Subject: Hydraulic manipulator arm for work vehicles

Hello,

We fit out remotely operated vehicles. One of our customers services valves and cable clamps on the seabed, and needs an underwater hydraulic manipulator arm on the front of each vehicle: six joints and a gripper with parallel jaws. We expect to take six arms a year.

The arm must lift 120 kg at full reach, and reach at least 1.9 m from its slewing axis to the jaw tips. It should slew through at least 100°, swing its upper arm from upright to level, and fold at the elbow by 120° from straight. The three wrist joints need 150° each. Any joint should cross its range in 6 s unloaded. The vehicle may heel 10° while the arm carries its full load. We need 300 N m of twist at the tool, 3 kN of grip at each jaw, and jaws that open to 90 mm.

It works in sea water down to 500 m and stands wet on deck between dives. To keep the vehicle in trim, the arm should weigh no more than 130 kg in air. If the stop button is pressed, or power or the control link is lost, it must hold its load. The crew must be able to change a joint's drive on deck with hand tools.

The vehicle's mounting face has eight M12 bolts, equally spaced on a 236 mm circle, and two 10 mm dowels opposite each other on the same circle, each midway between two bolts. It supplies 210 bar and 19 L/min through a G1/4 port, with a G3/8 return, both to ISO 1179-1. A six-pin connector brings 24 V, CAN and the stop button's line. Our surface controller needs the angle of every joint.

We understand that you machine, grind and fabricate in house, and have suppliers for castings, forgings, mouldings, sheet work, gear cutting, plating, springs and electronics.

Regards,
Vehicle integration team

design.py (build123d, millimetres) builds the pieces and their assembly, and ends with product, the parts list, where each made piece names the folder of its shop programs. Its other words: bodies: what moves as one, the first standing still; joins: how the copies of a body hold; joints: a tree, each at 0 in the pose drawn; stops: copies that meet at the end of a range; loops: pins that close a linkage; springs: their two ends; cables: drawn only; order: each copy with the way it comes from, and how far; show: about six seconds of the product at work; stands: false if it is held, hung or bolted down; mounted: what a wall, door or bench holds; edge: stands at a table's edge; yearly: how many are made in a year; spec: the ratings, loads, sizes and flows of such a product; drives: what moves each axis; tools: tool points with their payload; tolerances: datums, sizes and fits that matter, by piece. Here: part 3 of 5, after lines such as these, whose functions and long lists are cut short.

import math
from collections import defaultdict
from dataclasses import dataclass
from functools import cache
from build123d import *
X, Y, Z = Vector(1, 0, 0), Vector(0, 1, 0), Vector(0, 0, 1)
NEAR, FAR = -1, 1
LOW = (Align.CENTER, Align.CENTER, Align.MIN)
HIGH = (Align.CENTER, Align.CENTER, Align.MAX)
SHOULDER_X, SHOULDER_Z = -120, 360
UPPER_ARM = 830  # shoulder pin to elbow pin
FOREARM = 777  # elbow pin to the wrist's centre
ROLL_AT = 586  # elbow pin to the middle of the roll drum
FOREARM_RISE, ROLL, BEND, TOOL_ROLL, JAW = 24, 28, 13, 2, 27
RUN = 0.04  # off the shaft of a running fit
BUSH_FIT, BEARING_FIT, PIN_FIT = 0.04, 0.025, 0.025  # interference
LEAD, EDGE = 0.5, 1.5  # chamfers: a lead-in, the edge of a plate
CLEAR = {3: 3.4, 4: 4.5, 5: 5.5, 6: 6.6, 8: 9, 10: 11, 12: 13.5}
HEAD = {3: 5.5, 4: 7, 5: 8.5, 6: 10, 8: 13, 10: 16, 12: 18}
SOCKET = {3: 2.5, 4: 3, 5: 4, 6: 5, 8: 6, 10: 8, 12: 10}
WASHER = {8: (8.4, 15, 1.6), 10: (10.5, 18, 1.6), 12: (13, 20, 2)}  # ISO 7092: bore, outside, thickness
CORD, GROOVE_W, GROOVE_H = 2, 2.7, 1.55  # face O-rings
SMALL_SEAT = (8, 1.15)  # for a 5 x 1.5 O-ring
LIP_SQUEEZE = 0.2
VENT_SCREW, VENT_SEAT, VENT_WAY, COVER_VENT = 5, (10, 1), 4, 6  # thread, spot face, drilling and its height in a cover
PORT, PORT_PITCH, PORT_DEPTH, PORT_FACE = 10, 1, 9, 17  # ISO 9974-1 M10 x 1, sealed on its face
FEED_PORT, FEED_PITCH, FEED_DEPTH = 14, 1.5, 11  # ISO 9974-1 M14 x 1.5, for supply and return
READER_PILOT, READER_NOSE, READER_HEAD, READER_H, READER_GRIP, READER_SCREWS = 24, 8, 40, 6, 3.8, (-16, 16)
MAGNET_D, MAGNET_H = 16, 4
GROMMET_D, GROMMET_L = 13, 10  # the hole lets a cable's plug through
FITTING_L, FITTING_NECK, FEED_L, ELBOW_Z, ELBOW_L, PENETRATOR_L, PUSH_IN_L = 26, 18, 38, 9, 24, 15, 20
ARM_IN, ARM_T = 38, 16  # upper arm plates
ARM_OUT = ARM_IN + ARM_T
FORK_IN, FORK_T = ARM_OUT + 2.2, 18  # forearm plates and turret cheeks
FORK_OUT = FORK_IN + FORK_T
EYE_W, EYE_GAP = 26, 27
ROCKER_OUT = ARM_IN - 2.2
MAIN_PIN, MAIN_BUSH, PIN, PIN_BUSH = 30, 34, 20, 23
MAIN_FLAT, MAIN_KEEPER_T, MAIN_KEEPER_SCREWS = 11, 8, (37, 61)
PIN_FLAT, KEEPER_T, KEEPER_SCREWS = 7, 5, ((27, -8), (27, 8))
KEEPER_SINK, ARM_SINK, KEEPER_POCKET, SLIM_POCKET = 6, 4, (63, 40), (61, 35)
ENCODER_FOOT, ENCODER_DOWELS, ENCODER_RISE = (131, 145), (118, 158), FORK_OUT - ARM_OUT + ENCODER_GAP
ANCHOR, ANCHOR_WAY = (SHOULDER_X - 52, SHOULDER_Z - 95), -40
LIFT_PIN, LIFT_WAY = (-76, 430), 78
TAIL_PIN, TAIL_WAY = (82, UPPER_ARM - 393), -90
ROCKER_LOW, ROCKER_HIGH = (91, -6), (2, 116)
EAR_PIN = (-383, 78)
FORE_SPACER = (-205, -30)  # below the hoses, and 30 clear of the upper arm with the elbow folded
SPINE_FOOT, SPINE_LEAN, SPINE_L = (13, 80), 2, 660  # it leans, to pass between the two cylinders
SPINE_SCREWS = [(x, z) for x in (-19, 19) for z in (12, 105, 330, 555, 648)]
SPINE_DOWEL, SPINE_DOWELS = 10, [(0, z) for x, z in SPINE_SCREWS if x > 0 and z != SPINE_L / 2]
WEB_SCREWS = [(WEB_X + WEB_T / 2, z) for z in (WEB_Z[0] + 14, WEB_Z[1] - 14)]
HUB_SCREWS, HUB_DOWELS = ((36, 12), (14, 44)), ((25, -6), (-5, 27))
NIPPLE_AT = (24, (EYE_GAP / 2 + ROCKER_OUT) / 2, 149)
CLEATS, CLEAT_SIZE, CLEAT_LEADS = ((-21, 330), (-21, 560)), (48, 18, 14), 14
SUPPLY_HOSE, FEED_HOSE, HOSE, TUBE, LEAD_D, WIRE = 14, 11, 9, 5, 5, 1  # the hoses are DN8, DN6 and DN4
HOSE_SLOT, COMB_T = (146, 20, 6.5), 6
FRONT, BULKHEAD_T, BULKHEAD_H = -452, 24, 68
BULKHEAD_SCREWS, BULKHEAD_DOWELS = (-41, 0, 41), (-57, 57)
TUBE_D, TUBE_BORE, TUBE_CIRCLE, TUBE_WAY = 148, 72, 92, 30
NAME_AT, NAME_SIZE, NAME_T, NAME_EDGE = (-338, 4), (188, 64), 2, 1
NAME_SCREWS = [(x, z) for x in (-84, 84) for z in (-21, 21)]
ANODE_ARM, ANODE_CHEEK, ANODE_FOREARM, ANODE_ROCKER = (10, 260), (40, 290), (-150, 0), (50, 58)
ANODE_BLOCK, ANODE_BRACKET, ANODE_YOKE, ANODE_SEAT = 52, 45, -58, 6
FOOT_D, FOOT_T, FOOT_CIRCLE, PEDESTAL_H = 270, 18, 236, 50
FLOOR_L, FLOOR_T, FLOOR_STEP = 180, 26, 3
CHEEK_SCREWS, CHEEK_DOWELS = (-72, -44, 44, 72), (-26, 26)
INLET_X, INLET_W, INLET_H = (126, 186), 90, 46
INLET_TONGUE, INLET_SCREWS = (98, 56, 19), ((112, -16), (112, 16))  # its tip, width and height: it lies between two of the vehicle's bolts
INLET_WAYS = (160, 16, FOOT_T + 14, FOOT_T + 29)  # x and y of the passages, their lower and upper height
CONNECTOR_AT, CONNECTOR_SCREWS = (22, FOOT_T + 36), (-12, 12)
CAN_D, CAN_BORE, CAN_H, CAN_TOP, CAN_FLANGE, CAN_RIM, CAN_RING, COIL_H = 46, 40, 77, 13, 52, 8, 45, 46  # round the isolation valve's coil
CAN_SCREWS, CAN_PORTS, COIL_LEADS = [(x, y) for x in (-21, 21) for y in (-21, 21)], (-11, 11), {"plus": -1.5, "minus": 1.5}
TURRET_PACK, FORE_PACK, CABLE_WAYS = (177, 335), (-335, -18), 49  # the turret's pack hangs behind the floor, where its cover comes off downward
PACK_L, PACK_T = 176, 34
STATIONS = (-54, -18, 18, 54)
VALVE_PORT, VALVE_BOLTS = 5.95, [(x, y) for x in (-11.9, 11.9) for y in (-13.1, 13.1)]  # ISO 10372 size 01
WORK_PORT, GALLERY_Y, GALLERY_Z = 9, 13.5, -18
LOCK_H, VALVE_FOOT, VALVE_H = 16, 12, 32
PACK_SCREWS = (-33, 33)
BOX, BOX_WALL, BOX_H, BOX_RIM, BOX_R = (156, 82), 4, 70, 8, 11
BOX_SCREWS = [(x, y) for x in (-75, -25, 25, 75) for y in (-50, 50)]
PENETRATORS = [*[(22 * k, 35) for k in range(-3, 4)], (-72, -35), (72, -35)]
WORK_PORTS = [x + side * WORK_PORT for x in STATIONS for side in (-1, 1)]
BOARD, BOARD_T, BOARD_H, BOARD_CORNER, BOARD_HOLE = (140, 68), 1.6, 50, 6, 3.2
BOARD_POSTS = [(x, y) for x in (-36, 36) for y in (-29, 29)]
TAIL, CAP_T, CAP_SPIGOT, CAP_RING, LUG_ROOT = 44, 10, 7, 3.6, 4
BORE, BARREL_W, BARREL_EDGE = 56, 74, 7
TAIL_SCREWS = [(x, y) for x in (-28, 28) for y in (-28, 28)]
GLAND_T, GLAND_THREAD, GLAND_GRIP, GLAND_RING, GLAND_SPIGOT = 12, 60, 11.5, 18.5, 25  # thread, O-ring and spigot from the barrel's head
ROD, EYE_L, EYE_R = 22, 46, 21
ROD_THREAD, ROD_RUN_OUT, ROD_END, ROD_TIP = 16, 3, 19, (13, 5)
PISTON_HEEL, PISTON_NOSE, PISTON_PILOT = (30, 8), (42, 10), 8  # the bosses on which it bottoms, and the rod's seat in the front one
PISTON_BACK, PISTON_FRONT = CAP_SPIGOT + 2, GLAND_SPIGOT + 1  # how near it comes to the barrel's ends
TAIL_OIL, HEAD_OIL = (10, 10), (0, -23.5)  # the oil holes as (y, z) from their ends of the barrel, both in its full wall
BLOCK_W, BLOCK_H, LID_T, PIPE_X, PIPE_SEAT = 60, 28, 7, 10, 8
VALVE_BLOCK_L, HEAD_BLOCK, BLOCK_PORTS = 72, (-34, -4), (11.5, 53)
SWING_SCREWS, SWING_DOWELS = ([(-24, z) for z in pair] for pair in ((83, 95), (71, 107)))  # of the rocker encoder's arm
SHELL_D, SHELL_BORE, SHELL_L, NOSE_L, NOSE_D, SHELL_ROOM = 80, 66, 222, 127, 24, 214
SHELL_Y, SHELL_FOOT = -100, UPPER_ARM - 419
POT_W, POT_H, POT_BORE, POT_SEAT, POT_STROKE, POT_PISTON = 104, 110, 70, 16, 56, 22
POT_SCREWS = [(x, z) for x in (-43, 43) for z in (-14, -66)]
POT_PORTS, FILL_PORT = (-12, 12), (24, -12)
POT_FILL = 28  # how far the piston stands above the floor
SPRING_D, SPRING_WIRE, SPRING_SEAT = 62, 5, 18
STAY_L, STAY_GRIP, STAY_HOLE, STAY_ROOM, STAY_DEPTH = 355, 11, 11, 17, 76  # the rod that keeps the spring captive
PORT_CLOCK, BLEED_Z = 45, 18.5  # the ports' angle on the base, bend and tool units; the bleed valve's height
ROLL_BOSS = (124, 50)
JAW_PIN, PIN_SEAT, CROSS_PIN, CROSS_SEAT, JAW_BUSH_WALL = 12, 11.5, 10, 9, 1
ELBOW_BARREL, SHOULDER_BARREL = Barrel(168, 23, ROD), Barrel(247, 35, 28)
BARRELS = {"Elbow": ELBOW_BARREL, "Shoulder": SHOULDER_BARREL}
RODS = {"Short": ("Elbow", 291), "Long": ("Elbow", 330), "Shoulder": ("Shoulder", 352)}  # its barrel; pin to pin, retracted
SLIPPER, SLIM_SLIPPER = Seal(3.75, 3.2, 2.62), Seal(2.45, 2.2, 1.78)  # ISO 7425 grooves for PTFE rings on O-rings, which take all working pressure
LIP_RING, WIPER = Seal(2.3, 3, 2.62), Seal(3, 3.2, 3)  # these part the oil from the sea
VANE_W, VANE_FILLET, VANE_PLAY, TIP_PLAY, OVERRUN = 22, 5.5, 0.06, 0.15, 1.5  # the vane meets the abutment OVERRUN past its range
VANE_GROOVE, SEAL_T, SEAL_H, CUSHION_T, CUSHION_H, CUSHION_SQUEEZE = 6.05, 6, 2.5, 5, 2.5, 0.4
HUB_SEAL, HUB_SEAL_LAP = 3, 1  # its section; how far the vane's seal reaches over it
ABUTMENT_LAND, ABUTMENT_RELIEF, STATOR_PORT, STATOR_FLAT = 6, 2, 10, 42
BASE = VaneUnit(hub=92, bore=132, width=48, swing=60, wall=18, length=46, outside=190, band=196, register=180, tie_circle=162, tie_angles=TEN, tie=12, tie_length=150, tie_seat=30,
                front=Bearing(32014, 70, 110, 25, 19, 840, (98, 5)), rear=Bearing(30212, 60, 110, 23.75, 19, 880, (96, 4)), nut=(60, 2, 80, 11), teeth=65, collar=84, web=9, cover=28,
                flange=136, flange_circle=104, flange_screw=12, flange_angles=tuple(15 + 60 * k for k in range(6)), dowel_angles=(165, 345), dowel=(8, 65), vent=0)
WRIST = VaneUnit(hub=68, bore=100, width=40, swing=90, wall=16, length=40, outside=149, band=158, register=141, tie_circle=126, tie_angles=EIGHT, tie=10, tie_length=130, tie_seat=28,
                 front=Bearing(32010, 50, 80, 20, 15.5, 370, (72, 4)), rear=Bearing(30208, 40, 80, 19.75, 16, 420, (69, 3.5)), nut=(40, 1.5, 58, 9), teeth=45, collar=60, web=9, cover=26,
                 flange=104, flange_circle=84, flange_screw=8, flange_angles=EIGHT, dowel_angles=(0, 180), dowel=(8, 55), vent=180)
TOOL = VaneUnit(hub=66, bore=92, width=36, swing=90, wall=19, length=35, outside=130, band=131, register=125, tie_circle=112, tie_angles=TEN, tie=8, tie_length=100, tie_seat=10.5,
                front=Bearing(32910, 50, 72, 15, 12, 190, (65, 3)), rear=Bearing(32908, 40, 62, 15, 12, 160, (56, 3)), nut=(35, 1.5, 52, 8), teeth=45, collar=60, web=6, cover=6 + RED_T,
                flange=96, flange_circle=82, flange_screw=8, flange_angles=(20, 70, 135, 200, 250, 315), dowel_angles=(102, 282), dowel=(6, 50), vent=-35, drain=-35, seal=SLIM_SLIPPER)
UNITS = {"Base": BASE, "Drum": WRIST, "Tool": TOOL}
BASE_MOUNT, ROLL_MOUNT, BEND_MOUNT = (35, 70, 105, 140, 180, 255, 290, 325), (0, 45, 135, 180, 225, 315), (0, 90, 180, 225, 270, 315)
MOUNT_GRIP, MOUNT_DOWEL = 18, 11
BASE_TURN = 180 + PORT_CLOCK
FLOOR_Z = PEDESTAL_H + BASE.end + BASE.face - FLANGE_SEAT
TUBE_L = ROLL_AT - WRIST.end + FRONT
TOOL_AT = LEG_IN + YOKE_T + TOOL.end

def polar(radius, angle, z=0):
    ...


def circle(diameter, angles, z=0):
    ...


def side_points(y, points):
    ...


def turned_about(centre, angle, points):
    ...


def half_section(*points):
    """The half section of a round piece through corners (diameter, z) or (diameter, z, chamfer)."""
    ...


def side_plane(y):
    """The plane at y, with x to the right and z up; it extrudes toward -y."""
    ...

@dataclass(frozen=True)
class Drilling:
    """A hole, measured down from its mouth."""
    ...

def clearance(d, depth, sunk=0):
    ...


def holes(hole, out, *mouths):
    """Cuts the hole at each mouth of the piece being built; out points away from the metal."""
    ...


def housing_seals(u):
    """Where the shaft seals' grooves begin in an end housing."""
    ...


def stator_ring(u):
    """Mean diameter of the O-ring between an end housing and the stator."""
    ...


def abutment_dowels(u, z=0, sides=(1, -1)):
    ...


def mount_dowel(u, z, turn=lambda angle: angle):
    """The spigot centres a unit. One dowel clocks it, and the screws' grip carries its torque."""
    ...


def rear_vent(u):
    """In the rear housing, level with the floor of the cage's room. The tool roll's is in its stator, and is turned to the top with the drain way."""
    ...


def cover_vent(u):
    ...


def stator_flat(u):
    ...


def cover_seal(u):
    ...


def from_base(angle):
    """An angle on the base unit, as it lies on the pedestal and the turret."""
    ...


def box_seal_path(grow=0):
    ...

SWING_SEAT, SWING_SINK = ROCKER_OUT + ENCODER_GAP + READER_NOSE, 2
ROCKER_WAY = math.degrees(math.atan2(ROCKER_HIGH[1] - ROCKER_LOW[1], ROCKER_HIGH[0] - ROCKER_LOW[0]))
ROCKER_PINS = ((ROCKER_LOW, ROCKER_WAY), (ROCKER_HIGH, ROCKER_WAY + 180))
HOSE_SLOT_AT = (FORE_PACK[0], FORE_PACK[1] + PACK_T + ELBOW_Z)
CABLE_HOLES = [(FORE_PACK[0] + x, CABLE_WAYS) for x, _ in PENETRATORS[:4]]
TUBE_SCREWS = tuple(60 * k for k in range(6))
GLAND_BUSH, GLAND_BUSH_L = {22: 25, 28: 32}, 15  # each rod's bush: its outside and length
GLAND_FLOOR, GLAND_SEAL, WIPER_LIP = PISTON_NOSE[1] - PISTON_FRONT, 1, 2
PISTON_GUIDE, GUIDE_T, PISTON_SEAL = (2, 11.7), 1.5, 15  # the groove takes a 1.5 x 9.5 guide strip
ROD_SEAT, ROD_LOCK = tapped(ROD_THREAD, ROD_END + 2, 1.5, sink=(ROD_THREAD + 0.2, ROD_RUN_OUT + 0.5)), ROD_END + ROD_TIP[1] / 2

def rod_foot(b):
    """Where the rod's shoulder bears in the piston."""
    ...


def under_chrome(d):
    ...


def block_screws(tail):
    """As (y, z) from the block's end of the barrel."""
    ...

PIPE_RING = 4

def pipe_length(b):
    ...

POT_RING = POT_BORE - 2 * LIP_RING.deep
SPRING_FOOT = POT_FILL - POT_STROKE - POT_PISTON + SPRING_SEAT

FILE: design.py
# Bought pieces


def cap_screw(d, length):
    with BuildPart() as screw:
        revolve(half_section((0, -length), (d, -length, 0.1 * d), (d, 0), (HEAD[d], 0), (HEAD[d], d, 0.1 * d), (0, d)), Axis.Z)
        with BuildSketch(Plane.XY.offset(d)):
            RegularPolygon(SOCKET[d] / 2, 6, major_radius=False)
        extrude(amount=-0.55 * d, mode=Mode.SUBTRACT)
    return screw.part


def button_screw(d, length):
    head, high = {4: 7.6, 5: 9.5, 6: 10.5}[d], 0.55 * d
    with BuildPart() as screw:
        revolve(half_section((0, -length), (d, -length, 0.1 * d), (d, 0), (head, 0), (head, 0.15 * high), (0.88 * head, 0.5 * high), (0.68 * head, 0.82 * high), (0.48 * head, high), (0, high)), Axis.Z)
        with BuildSketch(Plane.XY.offset(high)):
            RegularPolygon(0.32 * d, 6, major_radius=False)
        extrude(amount=-0.35 * d, mode=Mode.SUBTRACT)
    return screw.part


def flush_screw(d, length):
    with BuildPart() as screw:
        revolve(half_section((0, -length), (d, -length, 0.1 * d), (d, -0.62 * d), (2.24 * d, 0), (0, 0)), Axis.Z)
        with BuildSketch():
            RegularPolygon(0.32 * d, 6, major_radius=False)
        extrude(amount=-0.4 * d, mode=Mode.SUBTRACT)
    return screw.part


def make_set_screw():
    """Its point stands on z = 0."""
    with BuildPart() as screw:
        revolve(half_section((0, 0), (1, 0), (4, 1.5), (4, 6, 0.4), (0, 6)), Axis.Z)
        with BuildSketch(Plane.XY.offset(6)):
            RegularPolygon(1, 6, major_radius=False)
        extrude(amount=-2.5, mode=Mode.SUBTRACT)
    return screw.part


def dowel(d, length):
    with BuildPart() as pin:
        revolve(half_section((0, 0), (d, 0, 0.1 * d), (d, length, 0.1 * d), (0, length)), Axis.Z)
    return pin.part


def o_ring(bore, cord):
    with BuildPart() as ring:
        Torus((bore + cord) / 2, cord / 2)
    return ring.part


def make_box_seal():
    with BuildPart() as ring:
        path = box_seal_path().wire()
        with BuildSketch(Plane(path @ 0, z_dir=path % 0)):
            Circle(CORD / 2)
        sweep(path=path)
    return ring.part


def slipper_seal(d, seal=SLIPPER, way=1):
    """A PTFE ring that slides on the diameter d, and the O-ring behind it, which is drawn into the groove's floor; way is -1 on a piston."""
    thick = seal.deep - 0.85 * seal.cord
    with BuildPart() as ring:
        with BuildSketch(Plane.XZ):
            with Locations((d / 2 + way * thick / 2, seal.wide / 2)):
                Rectangle(thick + 2 * LIP_SQUEEZE, seal.wide - 0.2)
            with Locations((d / 2 + way * (thick + seal.cord / 2), seal.wide / 2)):
                Circle(seal.cord / 2)
        revolve(axis=Axis.Z)
    return ring.part


def lip_ring(bore):
    """A four-lipped rubber ring; its lips are drawn into both faces that squeeze them."""
    cord, middle = LIP_RING.cord / 2, LIP_RING.wide / 2
    quarter = [(cord, cord - 0.6), (cord, cord), (0, cord - 0.4), (-cord, cord), (-cord, cord - 0.6), (0.45 - cord, 0)]
    with BuildPart() as ring:
        revolve(half_section(*[(bore + LIP_RING.deep + 2 * side * r, middle + side * z) for side in (1, -1) for r, z in quarter]), Axis.Z)
    return ring.part


def wiper(rod):
    """Its heel fills the groove; its lip stands out through the gland's mouth and is drawn into the rod."""
    out, lip, top = rod + 2 * (WIPER.deep + LIP_SQUEEZE), under_chrome(rod) - 2 * LIP_SQUEEZE, WIPER.wide + WIPER_LIP
    with BuildPart() as ring:
        revolve(half_section((rod + 0.6, 0), (out, 0), (out, WIPER.wide), (rod + WIPER.deep, WIPER.wide), (rod + 1, top), (lip, top), (lip, WIPER.wide - 1)), Axis.Z)
    return ring.part


def hub_seal(u):
    """A PTFE face, as wide as its groove, on a rubber back that is drawn into the floor and the outer wall. Its room to swell lies on the inside, away from the chambers."""
    inner, floor = u.hub - 2 * HUB_SEAL, HUB_SEAL + CUSHION_SQUEEZE
    with BuildPart() as ring:
        revolve(half_section((inner, -VANE_PLAY), (u.hub, -VANE_PLAY), (u.hub, 1), (u.hub + 0.2, 1.2), (u.hub + 0.2, floor), (inner + 2, floor), (inner + 2, 1.2), (inner, 1.2)), Axis.Z)
    return ring.part


def washer(bore, outside, thickness):
    with BuildPart() as ring:
        revolve(half_section((bore, 0), (outside, 0), (outside, thickness), (bore, thickness)), Axis.Z)
    return ring.part


def make_stay():
    with BuildPart() as bar:
        revolve(half_section((0, -STAY_L), (6, -STAY_L, LEAD), (6, 0, LEAD), (0, 0)), Axis.Z)
    return bar.part


def make_stay_nut():
    with BuildPart() as nut:
        Cylinder(7.1, 1.4, align=LOW)
        with BuildSketch():
            RegularPolygon(5, 6, major_radius=False)
        extrude(amount=7.3)
        Hole(3)
    return nut.part


def sleeve(bore, outside, length):
    with BuildPart() as ring:
        revolve(half_section((bore, 0), (outside, 0, 0.3), (outside, length, 0.3), (bore, length)), Axis.Z)
    return ring.part


def guide_ring(bore):
    with BuildPart() as ring:
        add(sleeve(bore - 2 * GUIDE_T, bore - RUN, PISTON_GUIDE[1] - PISTON_GUIDE[0] - 0.2))
        Box(bore, 2, bore, align=(Align.MIN, Align.CENTER, Align.CENTER), mode=Mode.SUBTRACT)
    return ring.part


def make_eye_bush():
    return sleeve(PIN, PIN_BUSH + BUSH_FIT, EYE_W - 1)


def gland_bush(d):
    return sleeve(d, GLAND_BUSH[d] + BUSH_FIT, GLAND_BUSH_L)


def jaw_bush(bore, length):
    return sleeve(bore, bore + 2 * JAW_BUSH_WALL + BUSH_FIT, length)


def make_grommet():
    return sleeve(LEAD_D, GROMMET_D + 0.6, GROMMET_L)


def make_main_bush():
    with BuildPart() as bush:
        revolve(half_section((MAIN_PIN, -14), (MAIN_BUSH + BUSH_FIT, -14, LEAD), (MAIN_BUSH + BUSH_FIT, 0), (42, 0), (42, 2), (MAIN_PIN, 2, LEAD)), Axis.Z)
    return bush.part


def roller_cones(b):
    """Lean of the rollers, their half taper, and the height where the cones meet."""
    lean, middle = math.radians(12.4), (b.bore + b.outside) / 4
    along = middle / math.sin(lean)
    return lean, math.atan(0.11 * (b.outside - b.bore) / along), along, 0.46 * b.width - along * math.cos(lean)


def bearing_cup(b):
    lean, half, _, apex = roller_cones(b)
    outside, width = b.outside, b.cup
    race = [2 * (z - apex) * math.tan(lean + half) + 0.06 for z in (0, width)]
    with BuildPart() as cup:
        revolve(half_section((race[0], 0), (outside, 0, LEAD), (outside, width), (race[1], width)), Axis.Z)
    return cup.part


def bearing_cone(b):
    lean, half, along, apex = roller_cones(b)
    width, count = b.width, 18
    low, high, long = 0.14 * width, 0.84 * width, 0.64 * width
    race = [2 * (z - apex) * math.tan(lean - half) + 0.3 for z in (low, high)]
    with BuildPart() as cone:
        revolve(half_section((b.bore, 0), (race[0] + 1, 0), (race[0] + 1, low), (race[0], low), (race[1], high), (race[1] + 3, high), (race[1] + 3, width), (b.bore, width, LEAD)), Axis.Z)
        with Locations([Rot(0, 0, 360 * k / count) * Pos(0, 0, apex) * Rot(0, math.degrees(lean), 0) * Pos(0, 0, along) for k in range(count)]):
            Cone((along - long / 2) * math.tan(half), (along + long / 2) * math.tan(half), long)
    return cone.part


def bearing_nut(u):
    thread, _, outside, height = u.nut
    with BuildPart() as nut:
        revolve(half_section((thread, 0), (outside - 8, 0), (outside, 2.5), (outside, height, LEAD), (thread, height)), Axis.Z)
        with PolarLocations(outside / 2, 4):
            Box(5, 6, 2 * height, mode=Mode.SUBTRACT)
    return nut.part


def make_encoder_reader():
    with BuildPart() as reader:
        revolve(half_section((0, -READER_NOSE), (READER_PILOT - RUN, -READER_NOSE, LEAD), (READER_PILOT - RUN, 0), (READER_HEAD, 0), (READER_HEAD, READER_H, LEAD), (0, READER_H)), Axis.Z)
        holes(Drilling(CLEAR[3], READER_H, through=True, sink=(6, READER_H - READER_GRIP)), Z, *[(0, y, READER_H) for y in READER_SCREWS])
    return reader.part


def make_encoder_magnet():
    with BuildPart() as magnet:
        revolve(half_section((0, -7), (6, -7, LEAD), (6, 0), (MAGNET_D, 0), (MAGNET_D, MAGNET_H, LEAD), (0, MAGNET_H)), Axis.Z)
    return magnet.part


def fitting(corners, across=14, high=6):
    """A stud for an M10 x 1 port, a hexagon on z = 0 and a round body above it."""
    with BuildPart() as body:
        revolve(half_section((0, -7), (PORT, -7, LEAD), (PORT, high), *corners), Axis.Z)
        with BuildSketch():
            RegularPolygon(across / 2, 6, major_radius=False)
        extrude(amount=high)
    return body.part


def hose_end(stud, deep, across, ferrule, bore, length, neck=0):
    """An adaptor that is screwed into the port first, and the hose's swivel nut and ferrule on it."""
    nut = neck + 0.5 * across
    with BuildPart() as body:
        revolve(half_section((bore, -deep), (stud, -deep, LEAD), (stud, 0), (ferrule, 0), (ferrule, neck + length, 1), (bore, neck + length)), Axis.Z)
        for z, high in ((neck, 5), (nut, 8)):
            with BuildSketch(Plane.XY.offset(z)):
                RegularPolygon(across / 2, 6, major_radius=False)
                Circle(bore / 2, mode=Mode.SUBTRACT)
            extrude(amount=high)
    return body.part


def make_straight_fitting():
    return hose_end(PORT, 7, 14, 12, 4.5, FITTING_L)


def make_long_fitting():
    """Every second one in a row: its hexagons stand above its neighbours', which leaves room for the spanner."""
    return hose_end(PORT, 7, 14, 12, 4.5, FITTING_L, FITTING_NECK)


def make_feed_fitting():
    return hose_end(FEED_PORT, 9, 19, 15, 6, FEED_L)


def make_supply_fitting():
    return hose_end(FEED_PORT, 9, 19, 18, 8, FEED_L)


def banjo(ways, outlet):
    with BuildPart() as body:
        revolve(half_section((0, -7), (PORT, -7, LEAD), (PORT, 0), (15, 0), (15, 15.5, LEAD), (0, 15.5)), Axis.Z)
        with BuildSketch(Plane.XY.offset(15.5)):
            RegularPolygon(6, 6, major_radius=False)
        extrude(amount=3)
        for way in ways:
            with Locations(Plane((0, 0, ELBOW_Z), z_dir=X * way).location):
                Cylinder(outlet / 2, ELBOW_L, align=LOW)
        for way in ways:
            with Locations(Plane((0, 0, ELBOW_Z), z_dir=X * way).location):
                Cylinder(2, ELBOW_L, align=LOW, mode=Mode.SUBTRACT)
        with Locations((0, 0, ELBOW_Z + 3)):
            Cylinder(2.25, 30, align=HIGH, mode=Mode.SUBTRACT)
    return body.part


def make_banjo_fitting():
    return banjo([1], HOSE + 2)


def make_tube_banjo():
    return banjo([1], TUBE + 4)


def make_tube_tee():
    return banjo([1, -1], TUBE + 4)

def make_base_connector():
    """Moulded on the end of the lead to the turret."""
    with BuildPart() as body:
        revolve(half_section((0, -14), (GROMMET_D - 0.2, -14, 1), (GROMMET_D - 0.2, 0), (15, 0), (15, 19, 1), (10, 19), (10, 9), (0, 9)), Axis.Z)
        with BuildSketch():
            SlotOverall(33, 17, rotation=90)
        extrude(amount=3)
        holes(clearance(3, 3), Z, *[(0, y, 3) for y in CONNECTOR_SCREWS])
    return body.part


def make_port_plug():
    return fitting([(0, 3)], 13, 3)


def make_gallery_plug():
    with BuildPart() as plug:
        revolve(half_section((0, -9), (FEED_PORT, -9, LEAD), (FEED_PORT, 0), (19, 0), (19, 3, LEAD), (0, 3)), Axis.Z)
        with BuildSketch(Plane.XY.offset(3)):
            RegularPolygon(3, 6, major_radius=False)
        extrude(amount=-6, mode=Mode.SUBTRACT)
    return plug.part


def make_penetrator():
    return fitting([(11, 6), (11, 10), (8, PENETRATOR_L), (0, PENETRATOR_L)])


def make_bleed_valve():
    with BuildPart() as valve:
        add(fitting([(11, 6), (11, 18), (16, 18, 2), (16, 33, 2), (0, 33)]))
        Cylinder(2, 80, mode=Mode.SUBTRACT)
        with Locations((0, 0, 33)):
            Cylinder(PORT / 2, 8, align=HIGH, mode=Mode.SUBTRACT)
    return valve.part


def make_fill_coupling():
    return fitting([(10, 6), (10, 12), (13, 12, LEAD), (13, 28, 1.5), (0, 28)])


def make_push_in_fitting():
    with BuildPart() as body:
        revolve(half_section((4, -7), (PORT, -7, LEAD), (PORT, 0), (12, 0), (12, 4), (19, 4, 1), (19, 11), (11, PUSH_IN_L), (4, PUSH_IN_L)), Axis.Z)
    return body.part


def make_grease_nipple():
    with BuildPart() as nipple:
        revolve(half_section((0, -5), (6, -5, LEAD), (6, 0), (10, 0), (10, 25, 1), (5, 25), (5, 28), (6.5, 30), (5, 33), (0, 33)), Axis.Z)
    return nipple.part


def valve_ways():
    return [(VALVE_PORT, 0), (-VALVE_PORT, 0), (0, VALVE_PORT), (0, -VALVE_PORT)]


def make_lock_valve():
    with BuildPart() as block:
        with BuildSketch():
            RectangleRounded(33, 40, 2)
            with Locations(VALVE_BOLTS):
                Circle(CLEAR[4] / 2, mode=Mode.SUBTRACT)
            with Locations(valve_ways()):
                Circle(1.75, mode=Mode.SUBTRACT)
        extrude(amount=LOCK_H)
        for side in (-1, 1):
            with Locations(Plane((0, side * 20, LOCK_H / 2), z_dir=Y * side).location):
                Cylinder(3, 8, align=HIGH, mode=Mode.SUBTRACT)
    return block.part


def make_servo_valve():
    with BuildPart() as valve:
        with BuildSketch():
            RectangleRounded(33, 35, 3)
            with Locations(VALVE_BOLTS):
                Circle(CLEAR[4] / 2, mode=Mode.SUBTRACT)
        extrude(amount=VALVE_FOOT)
        revolve(half_section((0, VALVE_FOOT), (26, VALVE_FOOT), (26, VALVE_H, 3), (0, VALVE_H)), Axis.Z)
        with Locations(valve_ways()):
            Cylinder(1.75, 6, align=LOW, mode=Mode.SUBTRACT)
    return valve.part


def make_pressure_sensor():
    with BuildPart() as sensor:
        revolve(half_section((0, -6), (6, -6, LEAD), (6, 0), (12, 0), (12, 12, 1), (0, 12)), Axis.Z)
    return sensor.part


def make_isolation_valve():
    with BuildPart() as valve:
        revolve(half_section((0, -26), (11.9, -26, LEAD), (11.9, -23), (9, -23), (9, -7.5), (20, -7.5, LEAD), (20, 0), (24, 0), (24, 8), (36, 8, 1), (36, COIL_H, 2), (16, COIL_H), (16, COIL_H + 6), (0, COIL_H + 6)), Axis.Z)
    return valve.part


def make_board_post():
    with BuildPart() as post:
        with BuildSketch():
            RegularPolygon(2.75, 6, major_radius=False)
        extrude(amount=BOARD_H)
        Cylinder(1.5, 5, align=HIGH)
        with Locations((0, 0, BOARD_H)):
            Cylinder(1.5, 8, align=HIGH, mode=Mode.SUBTRACT)
    return post.part


def make_anode():
    with BuildPart() as anode:
        revolve(half_section((CLEAR[8], 0), (50, 0), (46, 16, 2), (16, 16), (16, ANODE_SEAT), (CLEAR[8], ANODE_SEAT)), Axis.Z)
    return anode.part


def make_bar_anode():
    with BuildPart() as anode:
        with BuildSketch():
            RectangleRounded(38, 20, 5)
        extrude(amount=14)
        holes(clearance(6, 14, 14 - ANODE_SEAT), Z, (0, 0, 14))
    return anode.part


def make_jaw_clip():
    with BuildPart() as clip:
        with BuildSketch():
            Circle(9.25)
            Circle(4.5, mode=Mode.SUBTRACT)
            Polygon((0, -3.8), (10, -4.6), (10, 4.6), (0, 3.8), align=None, mode=Mode.SUBTRACT)
        extrude(amount=1.1)
    return clip.part


# Assembly: each copy's place and body, and the order in which it goes in

SHOULDER = Pos(SHOULDER_X, 0, SHOULDER_Z)
ELBOW = SHOULDER * Pos(0, 0, UPPER_ARM)
FORE = ELBOW * Rot(0, FOREARM_RISE, 0)
BASE_UNIT = Pos(0, 0, PEDESTAL_H + BASE.end) * Rot(0, 0, BASE_TURN)
SPINE = SHOULDER * Pos(SPINE_FOOT[0], 0, SPINE_FOOT[1]) * Rot(0, -SPINE_LEAN, 0)
ROLL_UNIT = FORE * Plane((-ROLL_AT, 0, 0), x_dir=-Z, z_dir=-X).location
BRACKET = FORE * Pos(-FOREARM, 0, 0) * Rot(-ROLL, 0, 0)
BEND_UNIT = BRACKET * Plane((0, 0, 0), x_dir=-polar(1, PORT_CLOCK), z_dir=-Z).location
YOKE = BRACKET * Rot(0, 0, -BEND)
TOOL_UNIT = YOKE * Plane((-TOOL_AT, 0, 0), x_dir=Y - Z, z_dir=-X).location
HAND = TOOL_UNIT * Rot(0, 0, TOOL_ROLL + PORT_CLOCK)
POT = SHOULDER * Pos(0, SHELL_Y, SHELL_FOOT)
FLIP = Rot(180, 0, 0)

PLACES, BODIES, JOINS, JOINTS, LOOPS, STOPS = defaultdict(list), defaultdict(list), [], [], [], []
MOUTHS = {}  # where a hose or cable ends: body, point, direction
CHAMBERS = {}  # a point in the oil that each cylinder port feeds
FITTING_ENDS = {"Penetrator": PENETRATOR_L, "Push in fitting": PUSH_IN_L, "Long fitting": FITTING_L + FITTING_NECK, "Feed fitting": FEED_L, "Supply fitting": FEED_L}


def spot(frame, *point):
    return (frame * Pos(*point)).position


def heading(frame, way):
    return spot(frame, way) - frame.position


def numbers(vector):
    return [round(v, 4) for v in vector]


def facing(frame, out, *points, x=None):
    return [frame * Plane(point, x_dir=x, z_dir=out).location for point in points]


def put(steps, body, piece, *places, way=Z, travel=70):
    """One step: copies of a piece come in along way, which is given in the piece's own axes."""
    names = [f"{piece}-{len(PLACES[piece]) + k + 1}" for k in range(len(places))]
    PLACES[piece] += places
    BODIES[body] += names
    steps.append({"put": names, "from": numbers(heading(places[0], way)), "travel": travel})
    return names[0] if len(names) == 1 else names


def put_group(steps, name, inner, frame, way, travel=200):
    steps += [{"group": name, "steps": inner}, {"put": ["@" + name], "from": numbers(heading(frame, way)), "travel": travel}]


def screws(steps, body, d, length, frame, out, *points, kind="Screw"):
    return put(steps, body, f"{kind} M{d}x{length}", *facing(frame, out, *points), travel=length + 2)


def pressed(steps, body, piece, into, *places, way=Z, travel=30):
    names = put(steps, body, piece, *places, way=way, travel=travel)
    JOINS.extend([name, into, "press"] for name in ([names] if isinstance(names, str) else names))


def face_ring(steps, body, mean, floor):
    put(steps, body, f"O-ring {mean - CORD}x{CORD}", floor * Pos(0, 0, GROOVE_H / 2), travel=10)


def joint(name, kind, on, moves, frame, axis, span=None, **more):
    JOINTS.append({"name": name, "type": kind, "on": on, "moves": moves, "at": numbers(frame.position), "axis": numbers(heading(frame, axis)), **({"range": list(span)} if span else {}), **more})


def loop(first, second, frame):
    LOOPS.append({"between": [first, second], "at": numbers(frame.position), "axis": numbers(heading(frame, Y))})


def fit_port(steps, body, piece, name, frame, out, point, toward=None):
    """Screws a fitting into a port; a banjo's outlet points toward the way given."""
    place = facing(frame, out, point, x=toward)[0]
    put(steps, body, piece, place, travel=10)
    if toward is None:
        MOUTHS[name] = body, spot(place, 0, 0, FITTING_ENDS.get(piece, FITTING_L)), heading(place, Z)
    else:
        MOUTHS[name] = body, spot(place, ELBOW_L, 0, ELBOW_Z), heading(place, X)
        MOUTHS[name + " on"] = body, spot(place, -ELBOW_L, 0, ELBOW_Z), heading(place, -X)


def fit_reader(steps, body, name, frame, out, point, toward, upright=False):
    """Its lead leaves the side of its head, or its top."""
    place = facing(frame, out, point, x=toward)[0]
    put(steps, body, "Encoder reader", place, travel=20)
    screws(steps, body, 3, 8, place, Z, *[(0, y, READER_GRIP) for y in READER_SCREWS])
    MOUTHS[name + " encoder"] = (body, spot(place, -8, 0, READER_H), heading(place, Z)) if upright else (body, spot(place, READER_HEAD / 2, 0, READER_H / 2), heading(place, X))


def fit_anode(steps, body, frame, out, point, along=None):
    """Every link and cylinder has its own, on bare metal, since bushes and oil part them from each other. A bar anode lies along the way given."""
    place = facing(frame, out, point, x=along)[0]
    put(steps, body, "Anode" if along is None else "Bar anode", place, travel=20)
    screws(steps, body, 8 if along is None else 6, 16, place, Z, (0, 0, ANODE_SEAT))


def fit_vent(steps, body, frame, mouth):
    out = Vector(mouth.X, mouth.Y).normalized()
    put(steps, body, "Vent screw", *facing(frame, out, mouth - out * VENT_SEAT[1]), travel=10)


def unit_screws(steps, body, u, length, frame, angles, seat, washers=True):
    """Screws from behind on a unit's tie circle; only the wrist's mounting screws have no washers."""
    if washers:
        put(steps, body, f"Washer {u.tie}", *facing(frame, -Z, *circle(u.tie_circle, angles, -seat)), travel=40)
        seat += WASHER[u.tie][2]
    screws(steps, body, u.tie, length, frame, -Z, *circle(u.tie_circle, angles, -seat))


def build_unit(name, size, stator_name, frame, angle, fixed, moving):
    """A vane actuator, built up on its shaft from the output flange. Its own tie screws close it before the nut is set, so it is tested and changed as a whole."""
    u, steps, turn = UNITS[size], [], frame * Rot(0, 0, angle)
    shaft = put(steps, moving, f"{size} shaft", turn)
    if u is TOOL:
        put(steps, fixed, "Red ring", frame * Pos(0, 0, u.end + u.web), way=-Z, travel=150)
    cover = []
    put(cover, fixed, f"{size} cover", frame * Pos(0, 0, u.end))
    put(cover, fixed, f"Lip ring {u.collar}", frame * Pos(0, 0, u.end + cover_seal(u)), travel=30)
    put_group(steps, f"{name} cover", cover, frame, -Z)

    def housing(end, place, bearing, track):
        inner = []
        shell = put(inner, fixed, f"{size} {end} housing", place)
        for z in housing_seals(u):
            put(inner, fixed, f"Shaft seal {track}x{u.seal.wide}", place * Pos(0, 0, z), way=-Z if z < 8 else Z, travel=40)
        pressed(inner, fixed, f"Bearing cup {bearing.number}", shell, place * Pos(0, 0, u.wall))
        put(inner, fixed, f"Hub seal {u.hub}", place, way=-Z, travel=10)
        face_ring(inner, fixed, stator_ring(u), place * Pos(0, 0, GROOVE_H) * FLIP)
        put(inner, fixed, "O-ring 5x1.5", place * Pos(polar(u.tie_circle / 2, u.drain if end == "front" else -u.drain, SMALL_SEAT[1] / 2)), way=-Z, travel=10)
        face_ring(inner, fixed, bearing.outside + 6, place * Pos(0, 0, u.length - GROOVE_H))
        put_group(steps, f"{name} {end} housing", inner, frame, -Z)
        return shell

    front, rear = frame * Pos(0, 0, u.half), frame * FLIP * Pos(0, 0, u.half)
    pressed(steps, moving, f"Bearing cone {u.front.number}", shaft, front * Pos(0, 0, u.wall), way=-Z, travel=200)
    shell = housing("front", front, u.front, u.front_track)
    wing, pack = [], []
    rotor = put(wing, moving, f"{size} vane", turn)
    for piece, thick in (("cushion", CUSHION_T), ("seal", SEAL_T)):
        put(wing, moving, f"{size} vane {piece}", turn * side_plane(thick / 2).location, way=X, travel=30)
    put_group(steps, f"{name} vane", wing, frame, -Z)
    pressed(steps, fixed, f"Dowel {u.dowel[0]}x{u.dowel[1]}", shell, *facing(frame, -Z, *abutment_dowels(u, u.dowel[1] / 2)))
    put(steps, fixed, f"{size} abutment", frame, frame * FLIP, way=-Z, travel=150)
    for piece, thick in (("seal", SEAL_T), ("cushion", CUSHION_T)):
        put(pack, fixed, f"{size} abutment {piece}", frame * Rot(0, 0, 180) * side_plane(thick / 2).location, travel=10)
    put_group(steps, f"{name} abutment seal", pack, frame, -Z)
    ring = put(steps, fixed, stator_name, frame, way=-Z, travel=150)
    shell = housing("rear", rear, u.rear, u.rear_track)
    unit_screws(steps, fixed, u, u.tie_length, frame, u.tie_angles, u.half + u.tie_seat)
    pressed(steps, moving, f"Bearing cone {u.rear.number}", shaft, rear * Pos(0, 0, u.wall), travel=60)
    put(steps, moving, f"Bearing nut M{u.nut[0]}", turn * FLIP * Pos(0, 0, u.back))
    put(steps, moving, "Encoder magnet", turn * FLIP * Pos(0, 0, u.tail - MAGNET_H))
    pressed(steps, moving, "Dowel 8x14" if u is TOOL else "Dowel 8x16", shaft, *facing(turn, Z, *circle(u.flange_circle, u.dowel_angles, u.face - 8)))
    fit_vent(steps, fixed, frame if u is TOOL else rear, rear_vent(u))
    if u is not TOOL:
        fit_vent(steps, fixed, frame * Pos(0, 0, u.end), cover_vent(u))
        pressed(steps, fixed, "Dowel 6x14", shell, *facing(frame, -Z, mount_dowel(u, 7 - u.end)))
    return steps, [ring, rotor]


def mount_unit(steps, body, u, frame, angles):
    unit_screws(steps, body, u, 40 if u is BASE else 35, frame, angles, u.end + MOUNT_GRIP, u is BASE)


def stator_ports(steps, body, name, u, frame, reach=None):
    for letter, y in zip("AB", (-STATOR_PORT, STATOR_PORT)):
        fit_port(steps, body, "Straight fitting", f"{name} {letter}", frame, -X, (-(reach or stator_flat(u)), y, 0))


def build_pack(name, body, frame, uses):
    steps, last = [], body == "forearm"
    put(steps, body, "Manifold", frame)
    for k, x in enumerate(STATIONS):
        lock = []
        put(lock, body, "Lock valve", frame * Pos(x, 0, 0))
        for side in (-1, 1):
            put(lock, body, "Pressure sensor", *facing(frame, Y * side, (x, side * 20, LOCK_H / 2)), travel=10)
        put_group(steps, f"{name} lock {k + 1}", lock, frame, Z, 40)
    put(steps, body, "Servo valve", *[frame * Pos(x, 0, LOCK_H) for x in STATIONS])
    screws(steps, body, 4, 35, frame, Z, *[(x + dx, dy, LOCK_H + VALVE_FOOT) for x in STATIONS for dx, dy in VALVE_BOLTS])
    put(steps, body, "Board post", *[frame * Pos(x, y, 0) for x, y in BOARD_POSTS])
    put(steps, body, "Driver board", frame * Pos(0, 0, BOARD_H))
    screws(steps, body, 3, 8, frame, Z, *[(x, y, BOARD_H + BOARD_T) for x, y in BOARD_POSTS])
    put(steps, body, "Box seal", frame * Pos(0, 0, -GROOVE_H / 2))
    put(steps, body, "Valve cover", frame, travel=90)
    screws(steps, body, 4, 14, frame, Z, *[(x, y, BOX_RIM) for x, y in BOX_SCREWS])
    for k, x in enumerate(WORK_PORTS):
        fit_port(steps, body, "Banjo fitting" if last else ("Straight fitting", "Long fitting")[k % 2], f"{name} {k + 1}", frame, -Z, (x, 0, -PACK_T), -Y if last else None)
    for use, (x, y) in zip(uses, PENETRATORS):
        piece = ("Tube banjo" if last else "Push in fitting") if "oil" in use else "Port plug" if "spare" in use else "Penetrator"
        fit_port(steps, body, piece, f"{name} {use}", frame, -Z, (x, y, -PACK_T), X if piece == "Tube banjo" else None)
    for letter, y in zip("PT", (GALLERY_Y, -GALLERY_Y)):
        fit_port(steps, body, "Feed fitting" if last else "Supply fitting", f"{name} {letter}", frame, X, (PACK_L / 2, y, GALLERY_Z))
        fit_port(steps, body, "Gallery plug" if last else "Feed fitting", f"{name} {letter} on", frame, -X, (-PACK_L / 2, y, GALLERY_Z))
    return steps


def build_cylinder(name, tail, eye, side, rod_name, on, to, outlets):
    """A cylinder between two pins, its port blocks toward side; it brings its own two joints and closes a loop."""
    axis, case, ram, (size, shut) = eye - tail, f"{name} barrel", f"{name} rod", RODS[rod_name]
    frame = Plane(tail, x_dir=side - axis.normalized() * side.dot(axis.normalized()), z_dir=axis).location
    b, out, ring = BARRELS[size], axis.length - shut, f"O-ring {BORE - 2 * CORD}x{CORD}"
    foot, head, top = frame * Pos(0, 0, TAIL), frame * Pos(0, 0, TAIL + b.length), Pos(BARREL_W / 2, 0, 0)
    steps, end, inner, gland, blocks = [], [], [], [], []
    fixed = put(steps, case, f"{size} barrel", frame)
    cap = put(end, case, "Tail cap", foot * FLIP)
    put(end, case, ring, foot * Pos(0, 0, CAP_RING), travel=10)
    pressed(end, case, "Eye bush", cap, *facing(frame, Y, (0, 0.5 - EYE_W / 2, 0)))
    put_group(steps, f"{name} tail cap", end, frame, -Z, 30)
    screws(steps, case, 8, 25, frame, -Z, *[(x, y, TAIL - CAP_T) for x, y in TAIL_SCREWS])
    piston = foot * Pos(0, 0, PISTON_BACK + out)
    put(inner, ram, f"{rod_name} rod", piston * Pos(0, 0, rod_foot(b)))
    moving = put(inner, ram, "Piston" if b is ELBOW_BARREL else "Shoulder piston", piston, way=-Z)
    put(inner, ram, "Set screw", *facing(piston, X, (under_chrome(b.rod) / 2, 0, rod_foot(b) + PISTON_PILOT / 2)), travel=16)
    nose = put(gland, case, "Rod gland" if b is ELBOW_BARREL else "Shoulder gland", head)
    put(gland, case, ring, head * Pos(0, 0, -GLAND_RING), way=-Z, travel=15)
    put(gland, case, f"Rod seal {b.rod}", head * Pos(0, 0, GLAND_SEAL), way=-Z, travel=35)
    pressed(gland, case, f"Gland bush {b.rod}", nose, head * Pos(0, 0, GLAND_FLOOR), way=-Z)
    put(gland, case, f"Wiper {b.rod}", head * Pos(0, 0, GLAND_T - WIPER_LIP - WIPER.wide), travel=20)
    put_group(inner, f"{name} gland", gland, frame, Z, 280)
    lug = put(inner, ram, "Rod eye", frame * Pos(0, 0, axis.length))
    put(inner, ram, "Set screw", *facing(frame, X, (ROD_TIP[0] / 2, 0, axis.length - EYE_L + ROD_LOCK)), travel=16)
    pressed(inner, ram, "Eye bush", lug, *facing(frame, Y, (0, 0.5 - EYE_W / 2, axis.length)))
    put(inner, ram, f"Piston seal {BORE}", piston * Pos(0, 0, PISTON_SEAL), way=-Z, travel=30)
    put(inner, ram, "Guide ring", piston * Pos(0, 0, PISTON_GUIDE[0] + 0.1), way=-Z, travel=40)
    put_group(steps, f"{name} ram", inner, frame, Z, 280)
    pipe = foot * top * Pos(PIPE_X, 0, VALVE_BLOCK_L - PIPE_SEAT + 0.2)
    seats = {"Tail": foot * top, "Head": head * top}
    put(blocks, case, f"{size} pipe", pipe)
    put(blocks, case, "O-ring 7x1.5", pipe * Pos(0, 0, PIPE_RING), way=-Z, travel=10)
    put(blocks, case, "O-ring 7x1.5", pipe * Pos(0, 0, pipe_length(b) - PIPE_RING), travel=10)
    for (which, seat), way in zip(seats.items(), (TAIL_OIL, HEAD_OIL)):
        put(blocks, case, f"{which} block", seat, way=Z if which == "Head" else -Z)
        put(blocks, case, "O-ring 5x1.5", *facing(seat, -X, (SMALL_SEAT[1] / 2, *way)), travel=10)
        put(blocks, case, "O-ring 5x1.5", *facing(seat, X, (BLOCK_H - SMALL_SEAT[1] / 2, *way)), travel=10)
    put_group(steps, f"{name} blocks", blocks, frame, X, 40)
    for which, seat in seats.items():
        put(steps, case, f"{which} lid", seat * Pos(BLOCK_H, 0, 0), way=X)
        screws(steps, case, 5, 40, seat, X, *[(BLOCK_H + LID_T - 4, y, z) for y, z in block_screws(which == "Tail")])
    for letter, y, z, angle in zip("AB", (FAR, NEAR), BLOCK_PORTS, outlets):
        fit_port(steps, case, "Banjo fitting", f"{name} {letter}", seats["Tail"], Y * y, (PIPE_X, y * BLOCK_W / 2, z), (-Z).rotate(Axis.Y, -angle))
    fit_anode(steps, case, seats["Tail"], Y, (BLOCK_H / 2, BLOCK_W / 2, ANODE_BLOCK), Z)
    CHAMBERS.update({f"{name} A": spot(foot, 0, 0, PISTON_BACK + 4), f"{name} B": spot(head, BORE / 2 - 3.5, 0, -GLAND_SPIGOT - 2)})
    joint(f"{name} swing", "hinge", on, case, frame, Y)
    joint(f"{name} stroke", "slide", case, ram, head, Z, (round(-out, 1), round(b.stroke - out, 1)))
    STOPS.extend({"joint": f"{name} stroke", "at": at, "between": [moving, end]} for at, end in zip(JOINTS[-1]["range"], (cap, nose)))
    loop(ram, to, frame * Pos(0, 0, axis.length))
    return steps, frame, [fixed, moving]


def side_frame(frame, y, at, way):
    """On a near face at y: z toward the viewer, x along way."""
    return frame * side_plane(y).location * Pos(*at) * Rot(0, 0, way)


def fit_pin(steps, body, piece, place, length):
    """A pin goes in with its keeper in its slot."""
    inner, main = [], piece == "Main pin"
    name = put(inner, body, piece, place)
    put(inner, body, "Main keeper" if main else "Pin keeper", place, way=X)
    put_group(steps, f"{name} with keeper", inner, place, Z, 170)
    points = [(x, 0, MAIN_KEEPER_T - 2) for x in MAIN_KEEPER_SCREWS] if main else [(x, y, KEEPER_T) for x, y in KEEPER_SCREWS]
    screws(steps, body, 6, length, place, Z, *points, kind="Button screw")
    if main:
        put(steps, body, "Encoder magnet", place * FLIP * Pos(0, 0, 2 * FORK_OUT - MAGNET_H))


def fit_clevis(steps, body, piece, frame, pin, way, inside):
    put(steps, body, piece, frame * Pos(pin[0], 0, pin[1]) * Rot(0, -way, 0), way=-Y)
    screws(steps, body, 6, 25, frame, Y, *side_points(inside + 11, turned_about(pin, way, KEEPER_SCREWS)))


def both_sides(steps, body, d, length, frame, y, points):
    for side in (FAR, NEAR):
        screws(steps, body, d, length, frame, Y * side, *side_points(side * y, points))


def fit_main_bushes(steps, body, plate, frame, side, y, *heights):
    pressed(steps, body, "Main bush", plate, *facing(frame, Y * side, *[(0, side * y, z) for z in heights]))


WORLD, ORDER = Location(), []
TURRET_PACK_AT = Pos(TURRET_PACK[0], 0, TURRET_PACK[1]) * FLIP
FORE_PACK_AT = FORE * Pos(FORE_PACK[0], 0, FORE_PACK[1]) * FLIP
TURRET_WAYS = ("sense 1", "sense 2", "sense 3", "sense 4", "valve", "bus out", "bus in", "oil in", "oil out")
FORE_WAYS = ("bus in", "sense 1", "sense 2", "sense 3", "spare 1", "spare 2", "oil in", "spare 3", "spare 4")


def build_base():
    steps, unit = [], build_unit("base", "Base", "Base stator", BASE_UNIT, 0, "base", "turret")
    put(steps, "base", "Pedestal", WORLD)
    fit_reader(steps, "base", "base", WORLD, -Z, (0, 0, PEDESTAL_H - BASE.room - READER_NOSE), X)
    put_group(steps, "base unit", unit[0], WORLD, Z)
    mount_unit(steps, "base", BASE, BASE_UNIT, BASE_MOUNT)
    fit_port(steps, "base", "Tube banjo", "base oil", WORLD, Y, (0, BASE.outside / 2 - 1, PEDESTAL_H - 8), X)
    x, y, low, high = INLET_WAYS
    block = put(steps, "base", "Inlet block", WORLD, way=X)
    screws(steps, "base", 8, 30, WORLD, Z, *[(*p, FOOT_T + INLET_TONGUE[2]) for p in INLET_SCREWS])
    steps[-1]["travel"] = 180
    stator_ports(steps, "base", "base", BASE, BASE_UNIT)
    can, cover = Pos(x, -y, FOOT_T + INLET_H), []
    put(steps, "base", "Isolation valve", can, travel=30)
    put(cover, "base", "Valve can", can)
    face_ring(cover, "base", CAN_RING, can * Pos(0, 0, GROOVE_H) * FLIP)
    fit_port(cover, "base", "Penetrator", "isolation", can, Z, (CAN_PORTS[0], 0, CAN_H))
    fit_port(cover, "base", "Tube tee", "can oil", can, Z, (CAN_PORTS[1], 0, CAN_H), Y)
    put_group(steps, "valve can", cover, can, Z, 60)
    screws(steps, "base", 4, 14, can, Z, *[(*p, CAN_RIM) for p in CAN_SCREWS])
    for pole, at in COIL_LEADS.items():
        MOUTHS[f"coil {pole}"], MOUTHS[f"can {pole}"] = ("base", spot(can, CAN_PORTS[1], at, COIL_H), Z), ("base", spot(can, CAN_PORTS[0], at, CAN_H - 7), -Z)
    fit_port(steps, "base", "Supply fitting", "inlet P", WORLD, -Y, (x, -INLET_W / 2, high))
    fit_port(steps, "base", "Supply fitting", "inlet T", WORLD, Y, (x, INLET_W / 2, low))
    socket = facing(WORLD, X, (INLET_X[1], *CONNECTOR_AT), x=Z)[0]
    put(steps, "base", "Base connector", socket, travel=20)
    screws(steps, "base", 3, 8, socket, Z, *[(0, at, 3) for at in CONNECTOR_SCREWS])
    pressed(steps, "base", "Grommet", block, *facing(WORLD, -X, (INLET_X[0] + GROMMET_L, *CONNECTOR_AT)), travel=12)
    MOUTHS["inlet bus"] = "base", spot(socket, 0, 0, -14), -X
    put_group(ORDER, "base", steps, WORLD, Z)
    return unit[1]


def build_turret():
    steps, under = [], []
    put(steps, "turret", "Far cheek", WORLD)
    fit_clevis(steps, "turret", "Wide clevis", WORLD, ANCHOR, ANCHOR_WAY, FORK_IN)
    put(steps, "turret", "Near cheek", WORLD, way=-Y)
    floor = put(under, "turret", "Turret floor", Pos(0, 0, FLOOR_Z))
    pressed(under, "turret", "Dowel 8x16", floor, *[Pos(x, side * (FORK_IN + FORK_T / 2), FLOOR_Z + FLOOR_T - FLOOR_STEP - 8) for x in CHEEK_DOWELS for side in (NEAR, FAR)])
    put_group(steps, "turret floor", under, WORLD, -Z, 60)
    screws(steps, "turret", 10, 30, WORLD, -Z, *[(x, side * (FORK_IN + FORK_T / 2), FLOOR_Z + 11) for x in CHEEK_SCREWS for side in (NEAR, FAR)])
    put_group(ORDER, "turret", steps, WORLD, Z)
    screws(ORDER, "turret", 12, 35, WORLD, Z, *circle(BASE.flange_circle, map(from_base, BASE.flange_angles), FLOOR_Z + FLOOR_T - 6))
    put_group(ORDER, "turret pack", build_pack("turret", "turret", TURRET_PACK_AT, TURRET_WAYS), WORLD, Z)
    both_sides(ORDER, "turret", 8, 25, WORLD, FORK_OUT - 9, [(TURRET_PACK[0] + x, TURRET_PACK[1] + PACK_T / 2) for x in PACK_SCREWS])
    fit_anode(ORDER, "turret", WORLD, -Y, *side_points(-FORK_OUT, [ANODE_CHEEK]))


def build_upper_arm():
    steps, body = [], "upper arm"
    far = put(steps, body, "Far arm plate", SHOULDER)
    fit_main_bushes(steps, body, far, SHOULDER, FAR, ARM_OUT, 0, UPPER_ARM)
    for pin, way in ((LIFT_PIN, LIFT_WAY), (TAIL_PIN, TAIL_WAY)):
        fit_clevis(steps, body, "Narrow clevis", SHOULDER, pin, way, ARM_IN)
    put(steps, body, "Cross web", SHOULDER, way=-Y)
    spine = put(steps, body, "Arm spine", SPINE, way=-Y)
    pressed(steps, body, "Spine comb", spine, SPINE, way=-Z, travel=10)
    pressed(steps, body, "Spine comb", spine, SPINE * Pos(0, 0, SPINE_L - COMB_T), travel=10)
    near = put(steps, body, "Near arm plate", SHOULDER, way=-Y)
    fit_main_bushes(steps, body, near, SHOULDER, NEAR, ARM_OUT, 0, UPPER_ARM)
    for side, plate in ((FAR, far), (NEAR, near)):
        pressed(steps, body, "Dowel 10x20", plate, *facing(SPINE, Y * side, *side_points(side * (ARM_OUT - 21), SPINE_DOWELS)))
    screws(steps, body, 8, 100, SPINE, Y, *side_points(ARM_OUT - 7, SPINE_SCREWS))
    both_sides(steps, body, 6, 20, SHOULDER, ARM_OUT - 7, WEB_SCREWS)
    for x, z in CLEATS:
        place = SHOULDER * Pos(x, ARM_OUT + CLEAT_SIZE[1] / 2, z)
        cleat = put(steps, body, "Hose cleat", place, way=Y)
        screws(steps, body, 6, 30, place, Y, (0, CLEAT_SIZE[1] / 2, 0))
        pressed(steps, body, "Grommet", cleat, *[place * Pos(side * CLEAT_LEADS, 0, -GROMMET_L / 2) for side in (-1, 1)], travel=15)
    fit_anode(steps, body, SHOULDER, Y, *side_points(ARM_OUT, [ANODE_ARM]))
    put_group(ORDER, "upper arm", steps, WORLD, Z)
    fit_pin(ORDER, "turret", "Main pin", side_frame(SHOULDER, -FORK_OUT, (0, 0), -35), 16)
    steps, frame, drive = build_cylinder("shoulder", Vector(ANCHOR[0], 0, ANCHOR[1]), spot(SHOULDER, LIFT_PIN[0], 0, LIFT_PIN[1]), -X, "Shoulder", "turret", body, (80, 80))
    put_group(ORDER, "shoulder cylinder", steps, frame, X)
    fit_pin(ORDER, "turret", "Long pin", side_frame(WORLD, KEEPER_SINK - FORK_OUT, ANCHOR, ANCHOR_WAY), 30)
    fit_pin(ORDER, body, "Arm pin", side_frame(SHOULDER, ARM_SINK - ARM_OUT, LIFT_PIN, LIFT_WAY), 30)
    return drive


def build_rocker():
    steps, body = [], "rocker"
    near = put(steps, body, "Near rocker plate", ELBOW)
    hub = put(steps, body, "Rocker hub", ELBOW, way=Y)
    pressed(steps, body, "Dowel 6x50", hub, *facing(ELBOW, Y, *side_points(-25, HUB_DOWELS)), travel=50)
    far = put(steps, body, "Far rocker plate", ELBOW, way=Y)
    screws(steps, body, 8, 55, ELBOW, Y, *side_points(ROCKER_OUT - 8, HUB_SCREWS))
    fit_main_bushes(steps, body, near, ELBOW, NEAR, ROCKER_OUT, 0)
    fit_main_bushes(steps, body, far, ELBOW, FAR, ROCKER_OUT, 0)
    put(steps, body, "Grease nipple", ELBOW * Pos(NIPPLE_AT), travel=10)
    fit_anode(steps, body, ELBOW, Y, *side_points(ROCKER_OUT, [ANODE_ROCKER]), X.rotate(Axis.Y, -ROCKER_WAY))
    put_group(ORDER, "rocker", steps, WORLD, Z)


def build_forearm():
    body, steps, front, middle = "forearm", [], [], FRONT + BULKHEAD_T / 2
    unit, drive = build_unit("roll", "Drum", "Roll stator", ROLL_UNIT, ROLL, body, "bracket")
    tube = ROLL_UNIT * Pos(0, 0, -WRIST.end - TUBE_L)
    shell = put(front, body, "Roll tube", tube)
    fit_reader(front, body, "roll", tube, -Z, (0, 0, TUBE_L - WRIST.room - READER_NOSE), -Y, True)
    put_group(front, "roll unit", unit, tube, Z)
    mount_unit(front, body, WRIST, ROLL_UNIT, ROLL_MOUNT)
    bulkhead = put(front, body, "Bulkhead", tube, way=-Z)
    screws(front, body, 10, 30, tube, -Z, *circle(TUBE_CIRCLE, TUBE_SCREWS, 11 - BULKHEAD_T))
    for side in (NEAR, FAR):
        pressed(front, body, "Dowel 8x16", bulkhead, *facing(FORE, Y * side, *[(middle, side * (FORK_IN - 8), z) for z in BULKHEAD_DOWELS]))
    stator_ports(front, body, "roll", WRIST, ROLL_UNIT, ROLL_BOSS[0])
    fit_port(front, body, "Tube banjo", "roll oil", tube, -Y, (0, 1 - TUBE_D / 2, TUBE_L - 9.5), Z + X)
    pressed(front, body, "Grommet", shell, *facing(tube, -Y, (0, GROMMET_L + 2 - TUBE_D / 2, TUBE_WAY)))
    far = put(steps, body, "Far forearm plate", FORE)
    pressed(steps, body, "Hose comb", far, side_frame(FORE, FORK_OUT, HOSE_SLOT_AT, 0), way=-Z)
    pressed(steps, body, "Grommet", far, *facing(FORE, Y, *side_points(FORK_OUT - GROMMET_L, CABLE_HOLES)))
    put_group(steps, "forearm front", front, FORE, -Y)
    put_group(steps, "forearm pack", build_pack("forearm", body, FORE_PACK_AT, FORE_WAYS), FORE, -Y)
    fit_clevis(steps, body, "Wide clevis", FORE, EAR_PIN, 180, FORK_IN)
    put(steps, body, "Forearm spacer", *facing(FORE, -Y, *side_points(0, [FORE_SPACER])))
    put(steps, body, "Near forearm plate", FORE, way=-Y)
    both_sides(steps, body, 10, 25, FORE, FORK_OUT - 10.5, [FORE_SPACER, *[(middle, z) for z in BULKHEAD_SCREWS]])
    both_sides(steps, body, 8, 25, FORE, FORK_OUT - 9, [(FORE_PACK[0] + x, FORE_PACK[1] + PACK_T / 2) for x in PACK_SCREWS])
    plate = side_frame(FORE, -FORK_OUT, NAME_AT, 0)
    put(steps, body, "Name plate", plate)
    screws(steps, body, 4, 8, plate, Z, *[(x, y, NAME_T) for x, y in NAME_SCREWS], kind="Button screw")
    fit_anode(steps, body, FORE, Y, *side_points(FORK_OUT, [ANODE_FOREARM]))
    put_group(ORDER, "forearm", steps, FORE, -X)
    fit_pin(ORDER, body, "Main pin", side_frame(FORE, -FORK_OUT, (0, 0), 180), 16)
    return drive

def build_elbow():
    low, high = (spot(ELBOW, x, 0, z) for x, z in (ROCKER_LOW, ROCKER_HIGH))
    steps, frame, lower = build_cylinder("lower elbow", spot(SHOULDER, TAIL_PIN[0], 0, TAIL_PIN[1]), low, X, "Long", "upper arm", "rocker", (76, 42))
    put_group(ORDER, "lower elbow cylinder", steps, frame, X)
    fit_pin(ORDER, "upper arm", "Arm pin", side_frame(SHOULDER, ARM_SINK - ARM_OUT, TAIL_PIN, TAIL_WAY), 30)
    steps, frame, upper = build_cylinder("upper elbow", high, spot(FORE, EAR_PIN[0], 0, EAR_PIN[1]), Z, "Short", "rocker", "forearm", (70, 58))
    put_group(ORDER, "upper elbow cylinder", steps, frame, X)
    fit_pin(ORDER, "forearm", "Long pin", side_frame(FORE, KEEPER_SINK - FORK_OUT, EAR_PIN, 180), 30)
    for pin, way in ROCKER_PINS:
        fit_pin(ORDER, "rocker", "Rocker pin", side_frame(ELBOW, KEEPER_SINK - ROCKER_OUT, pin, way), 16)
    case = "upper elbow barrel"
    put(ORDER, "rocker", "Encoder magnet", *facing(ELBOW, Y, *side_points(ROCKER_OUT - MAGNET_H, [ROCKER_HIGH])))
    pressed(ORDER, case, "Dowel 6x14", upper[0], *facing(frame, Y, *side_points(BARREL_W / 2 - 7, SWING_DOWELS)))
    put(ORDER, case, "Rocker encoder arm", frame, way=Y)
    screws(ORDER, case, 5, 16, frame, Y, *side_points(SWING_SEAT - SWING_SINK, SWING_SCREWS))
    fit_reader(ORDER, case, "rocker", frame, Y, (0, SWING_SEAT, 0), -X)
    for name, frame, way in (("shoulder", SHOULDER, Z), ("elbow", ELBOW, -Z)):
        place = facing(frame, Y, (0, ARM_OUT, 0), x=way)[0]
        pressed(ORDER, "upper arm", "Dowel 6x14", "Far arm plate-1", *[place * Pos(x, 0, -7) for x in ENCODER_DOWELS])
        put(ORDER, "upper arm", "Encoder arm", place)
        screws(ORDER, "upper arm", 6, 35, place, Z, *[(x, 0, 22) for x in ENCODER_FOOT])
        fit_reader(ORDER, "upper arm", name, place, Z, (0, 0, ENCODER_RISE + READER_NOSE), X)
    return lower, upper


def build_compensator():
    steps, inner, body, floor = [], [], "upper arm", -POT_STROKE - POT_PISTON
    piston = POT * Pos(0, 0, floor + POT_FILL)
    put(steps, body, "Compensator pot", POT)
    put(inner, "compensator piston", "Compensator piston", piston)
    put(inner, "compensator piston", f"Lip ring {POT_RING:g}", piston * Pos(0, 0, 4), way=-Z, travel=20)
    put(inner, "compensator piston", "Stay", piston * Pos(0, 0, SPRING_SEAT - STAY_GRIP + STAY_L))
    put(inner, body, "Compensator spring", POT * Pos(0, 0, SPRING_FOOT), travel=STAY_L)
    put(inner, body, "Compensator shell", POT, travel=STAY_L)
    catch = POT * Pos(0, 0, SHELL_L + NOSE_L - STAY_DEPTH + POT_FILL + 0.5)  # with the pot drained, the nut takes the spring's force off the shell's screws
    put(inner, "compensator piston", "Stay nut", catch)
    put_group(steps, "compensator cartridge", inner, POT, Z, 100)
    for end in (-1, 1):
        screws(steps, body, 6, 20, POT, X * end, (end * POT_W / 2, 0, POT_SEAT / 2))
    for piece, name, y in zip(("Tube banjo", "Tube tee"), ("wrist oil", "pack oil"), POT_PORTS):
        fit_port(steps, body, piece, name, POT, -Z, (0, y, POT_SEAT - POT_H), -X)
    fit_port(steps, body, "Fill coupling", "fill", POT, -Z, (*FILL_PORT, POT_SEAT - POT_H))
    put_group(ORDER, "compensator", steps, POT, -Y)
    screws(ORDER, body, 6, 70, POT, -Y, *side_points(-ARM_OUT - SHELL_Y - 58, POT_SCREWS))
    joint("compensator", "slide", body, "compensator piston", piston, Z, (-POT_FILL, POT_STROKE - POT_FILL), holds_by="load")


def fit_link(steps, body, piece, place, way, *bushes):
    """A jaw link goes in with its bushes, which are given as (bore, length, places)."""
    inner = []
    link = put(inner, body, piece, place)
    for bore, length, *places in bushes:
        pressed(inner, body, f"Jaw bush {bore}x{length}", link, *places, travel=15)
    put_group(steps, f"{link} with bushes", inner, place, way, 70)
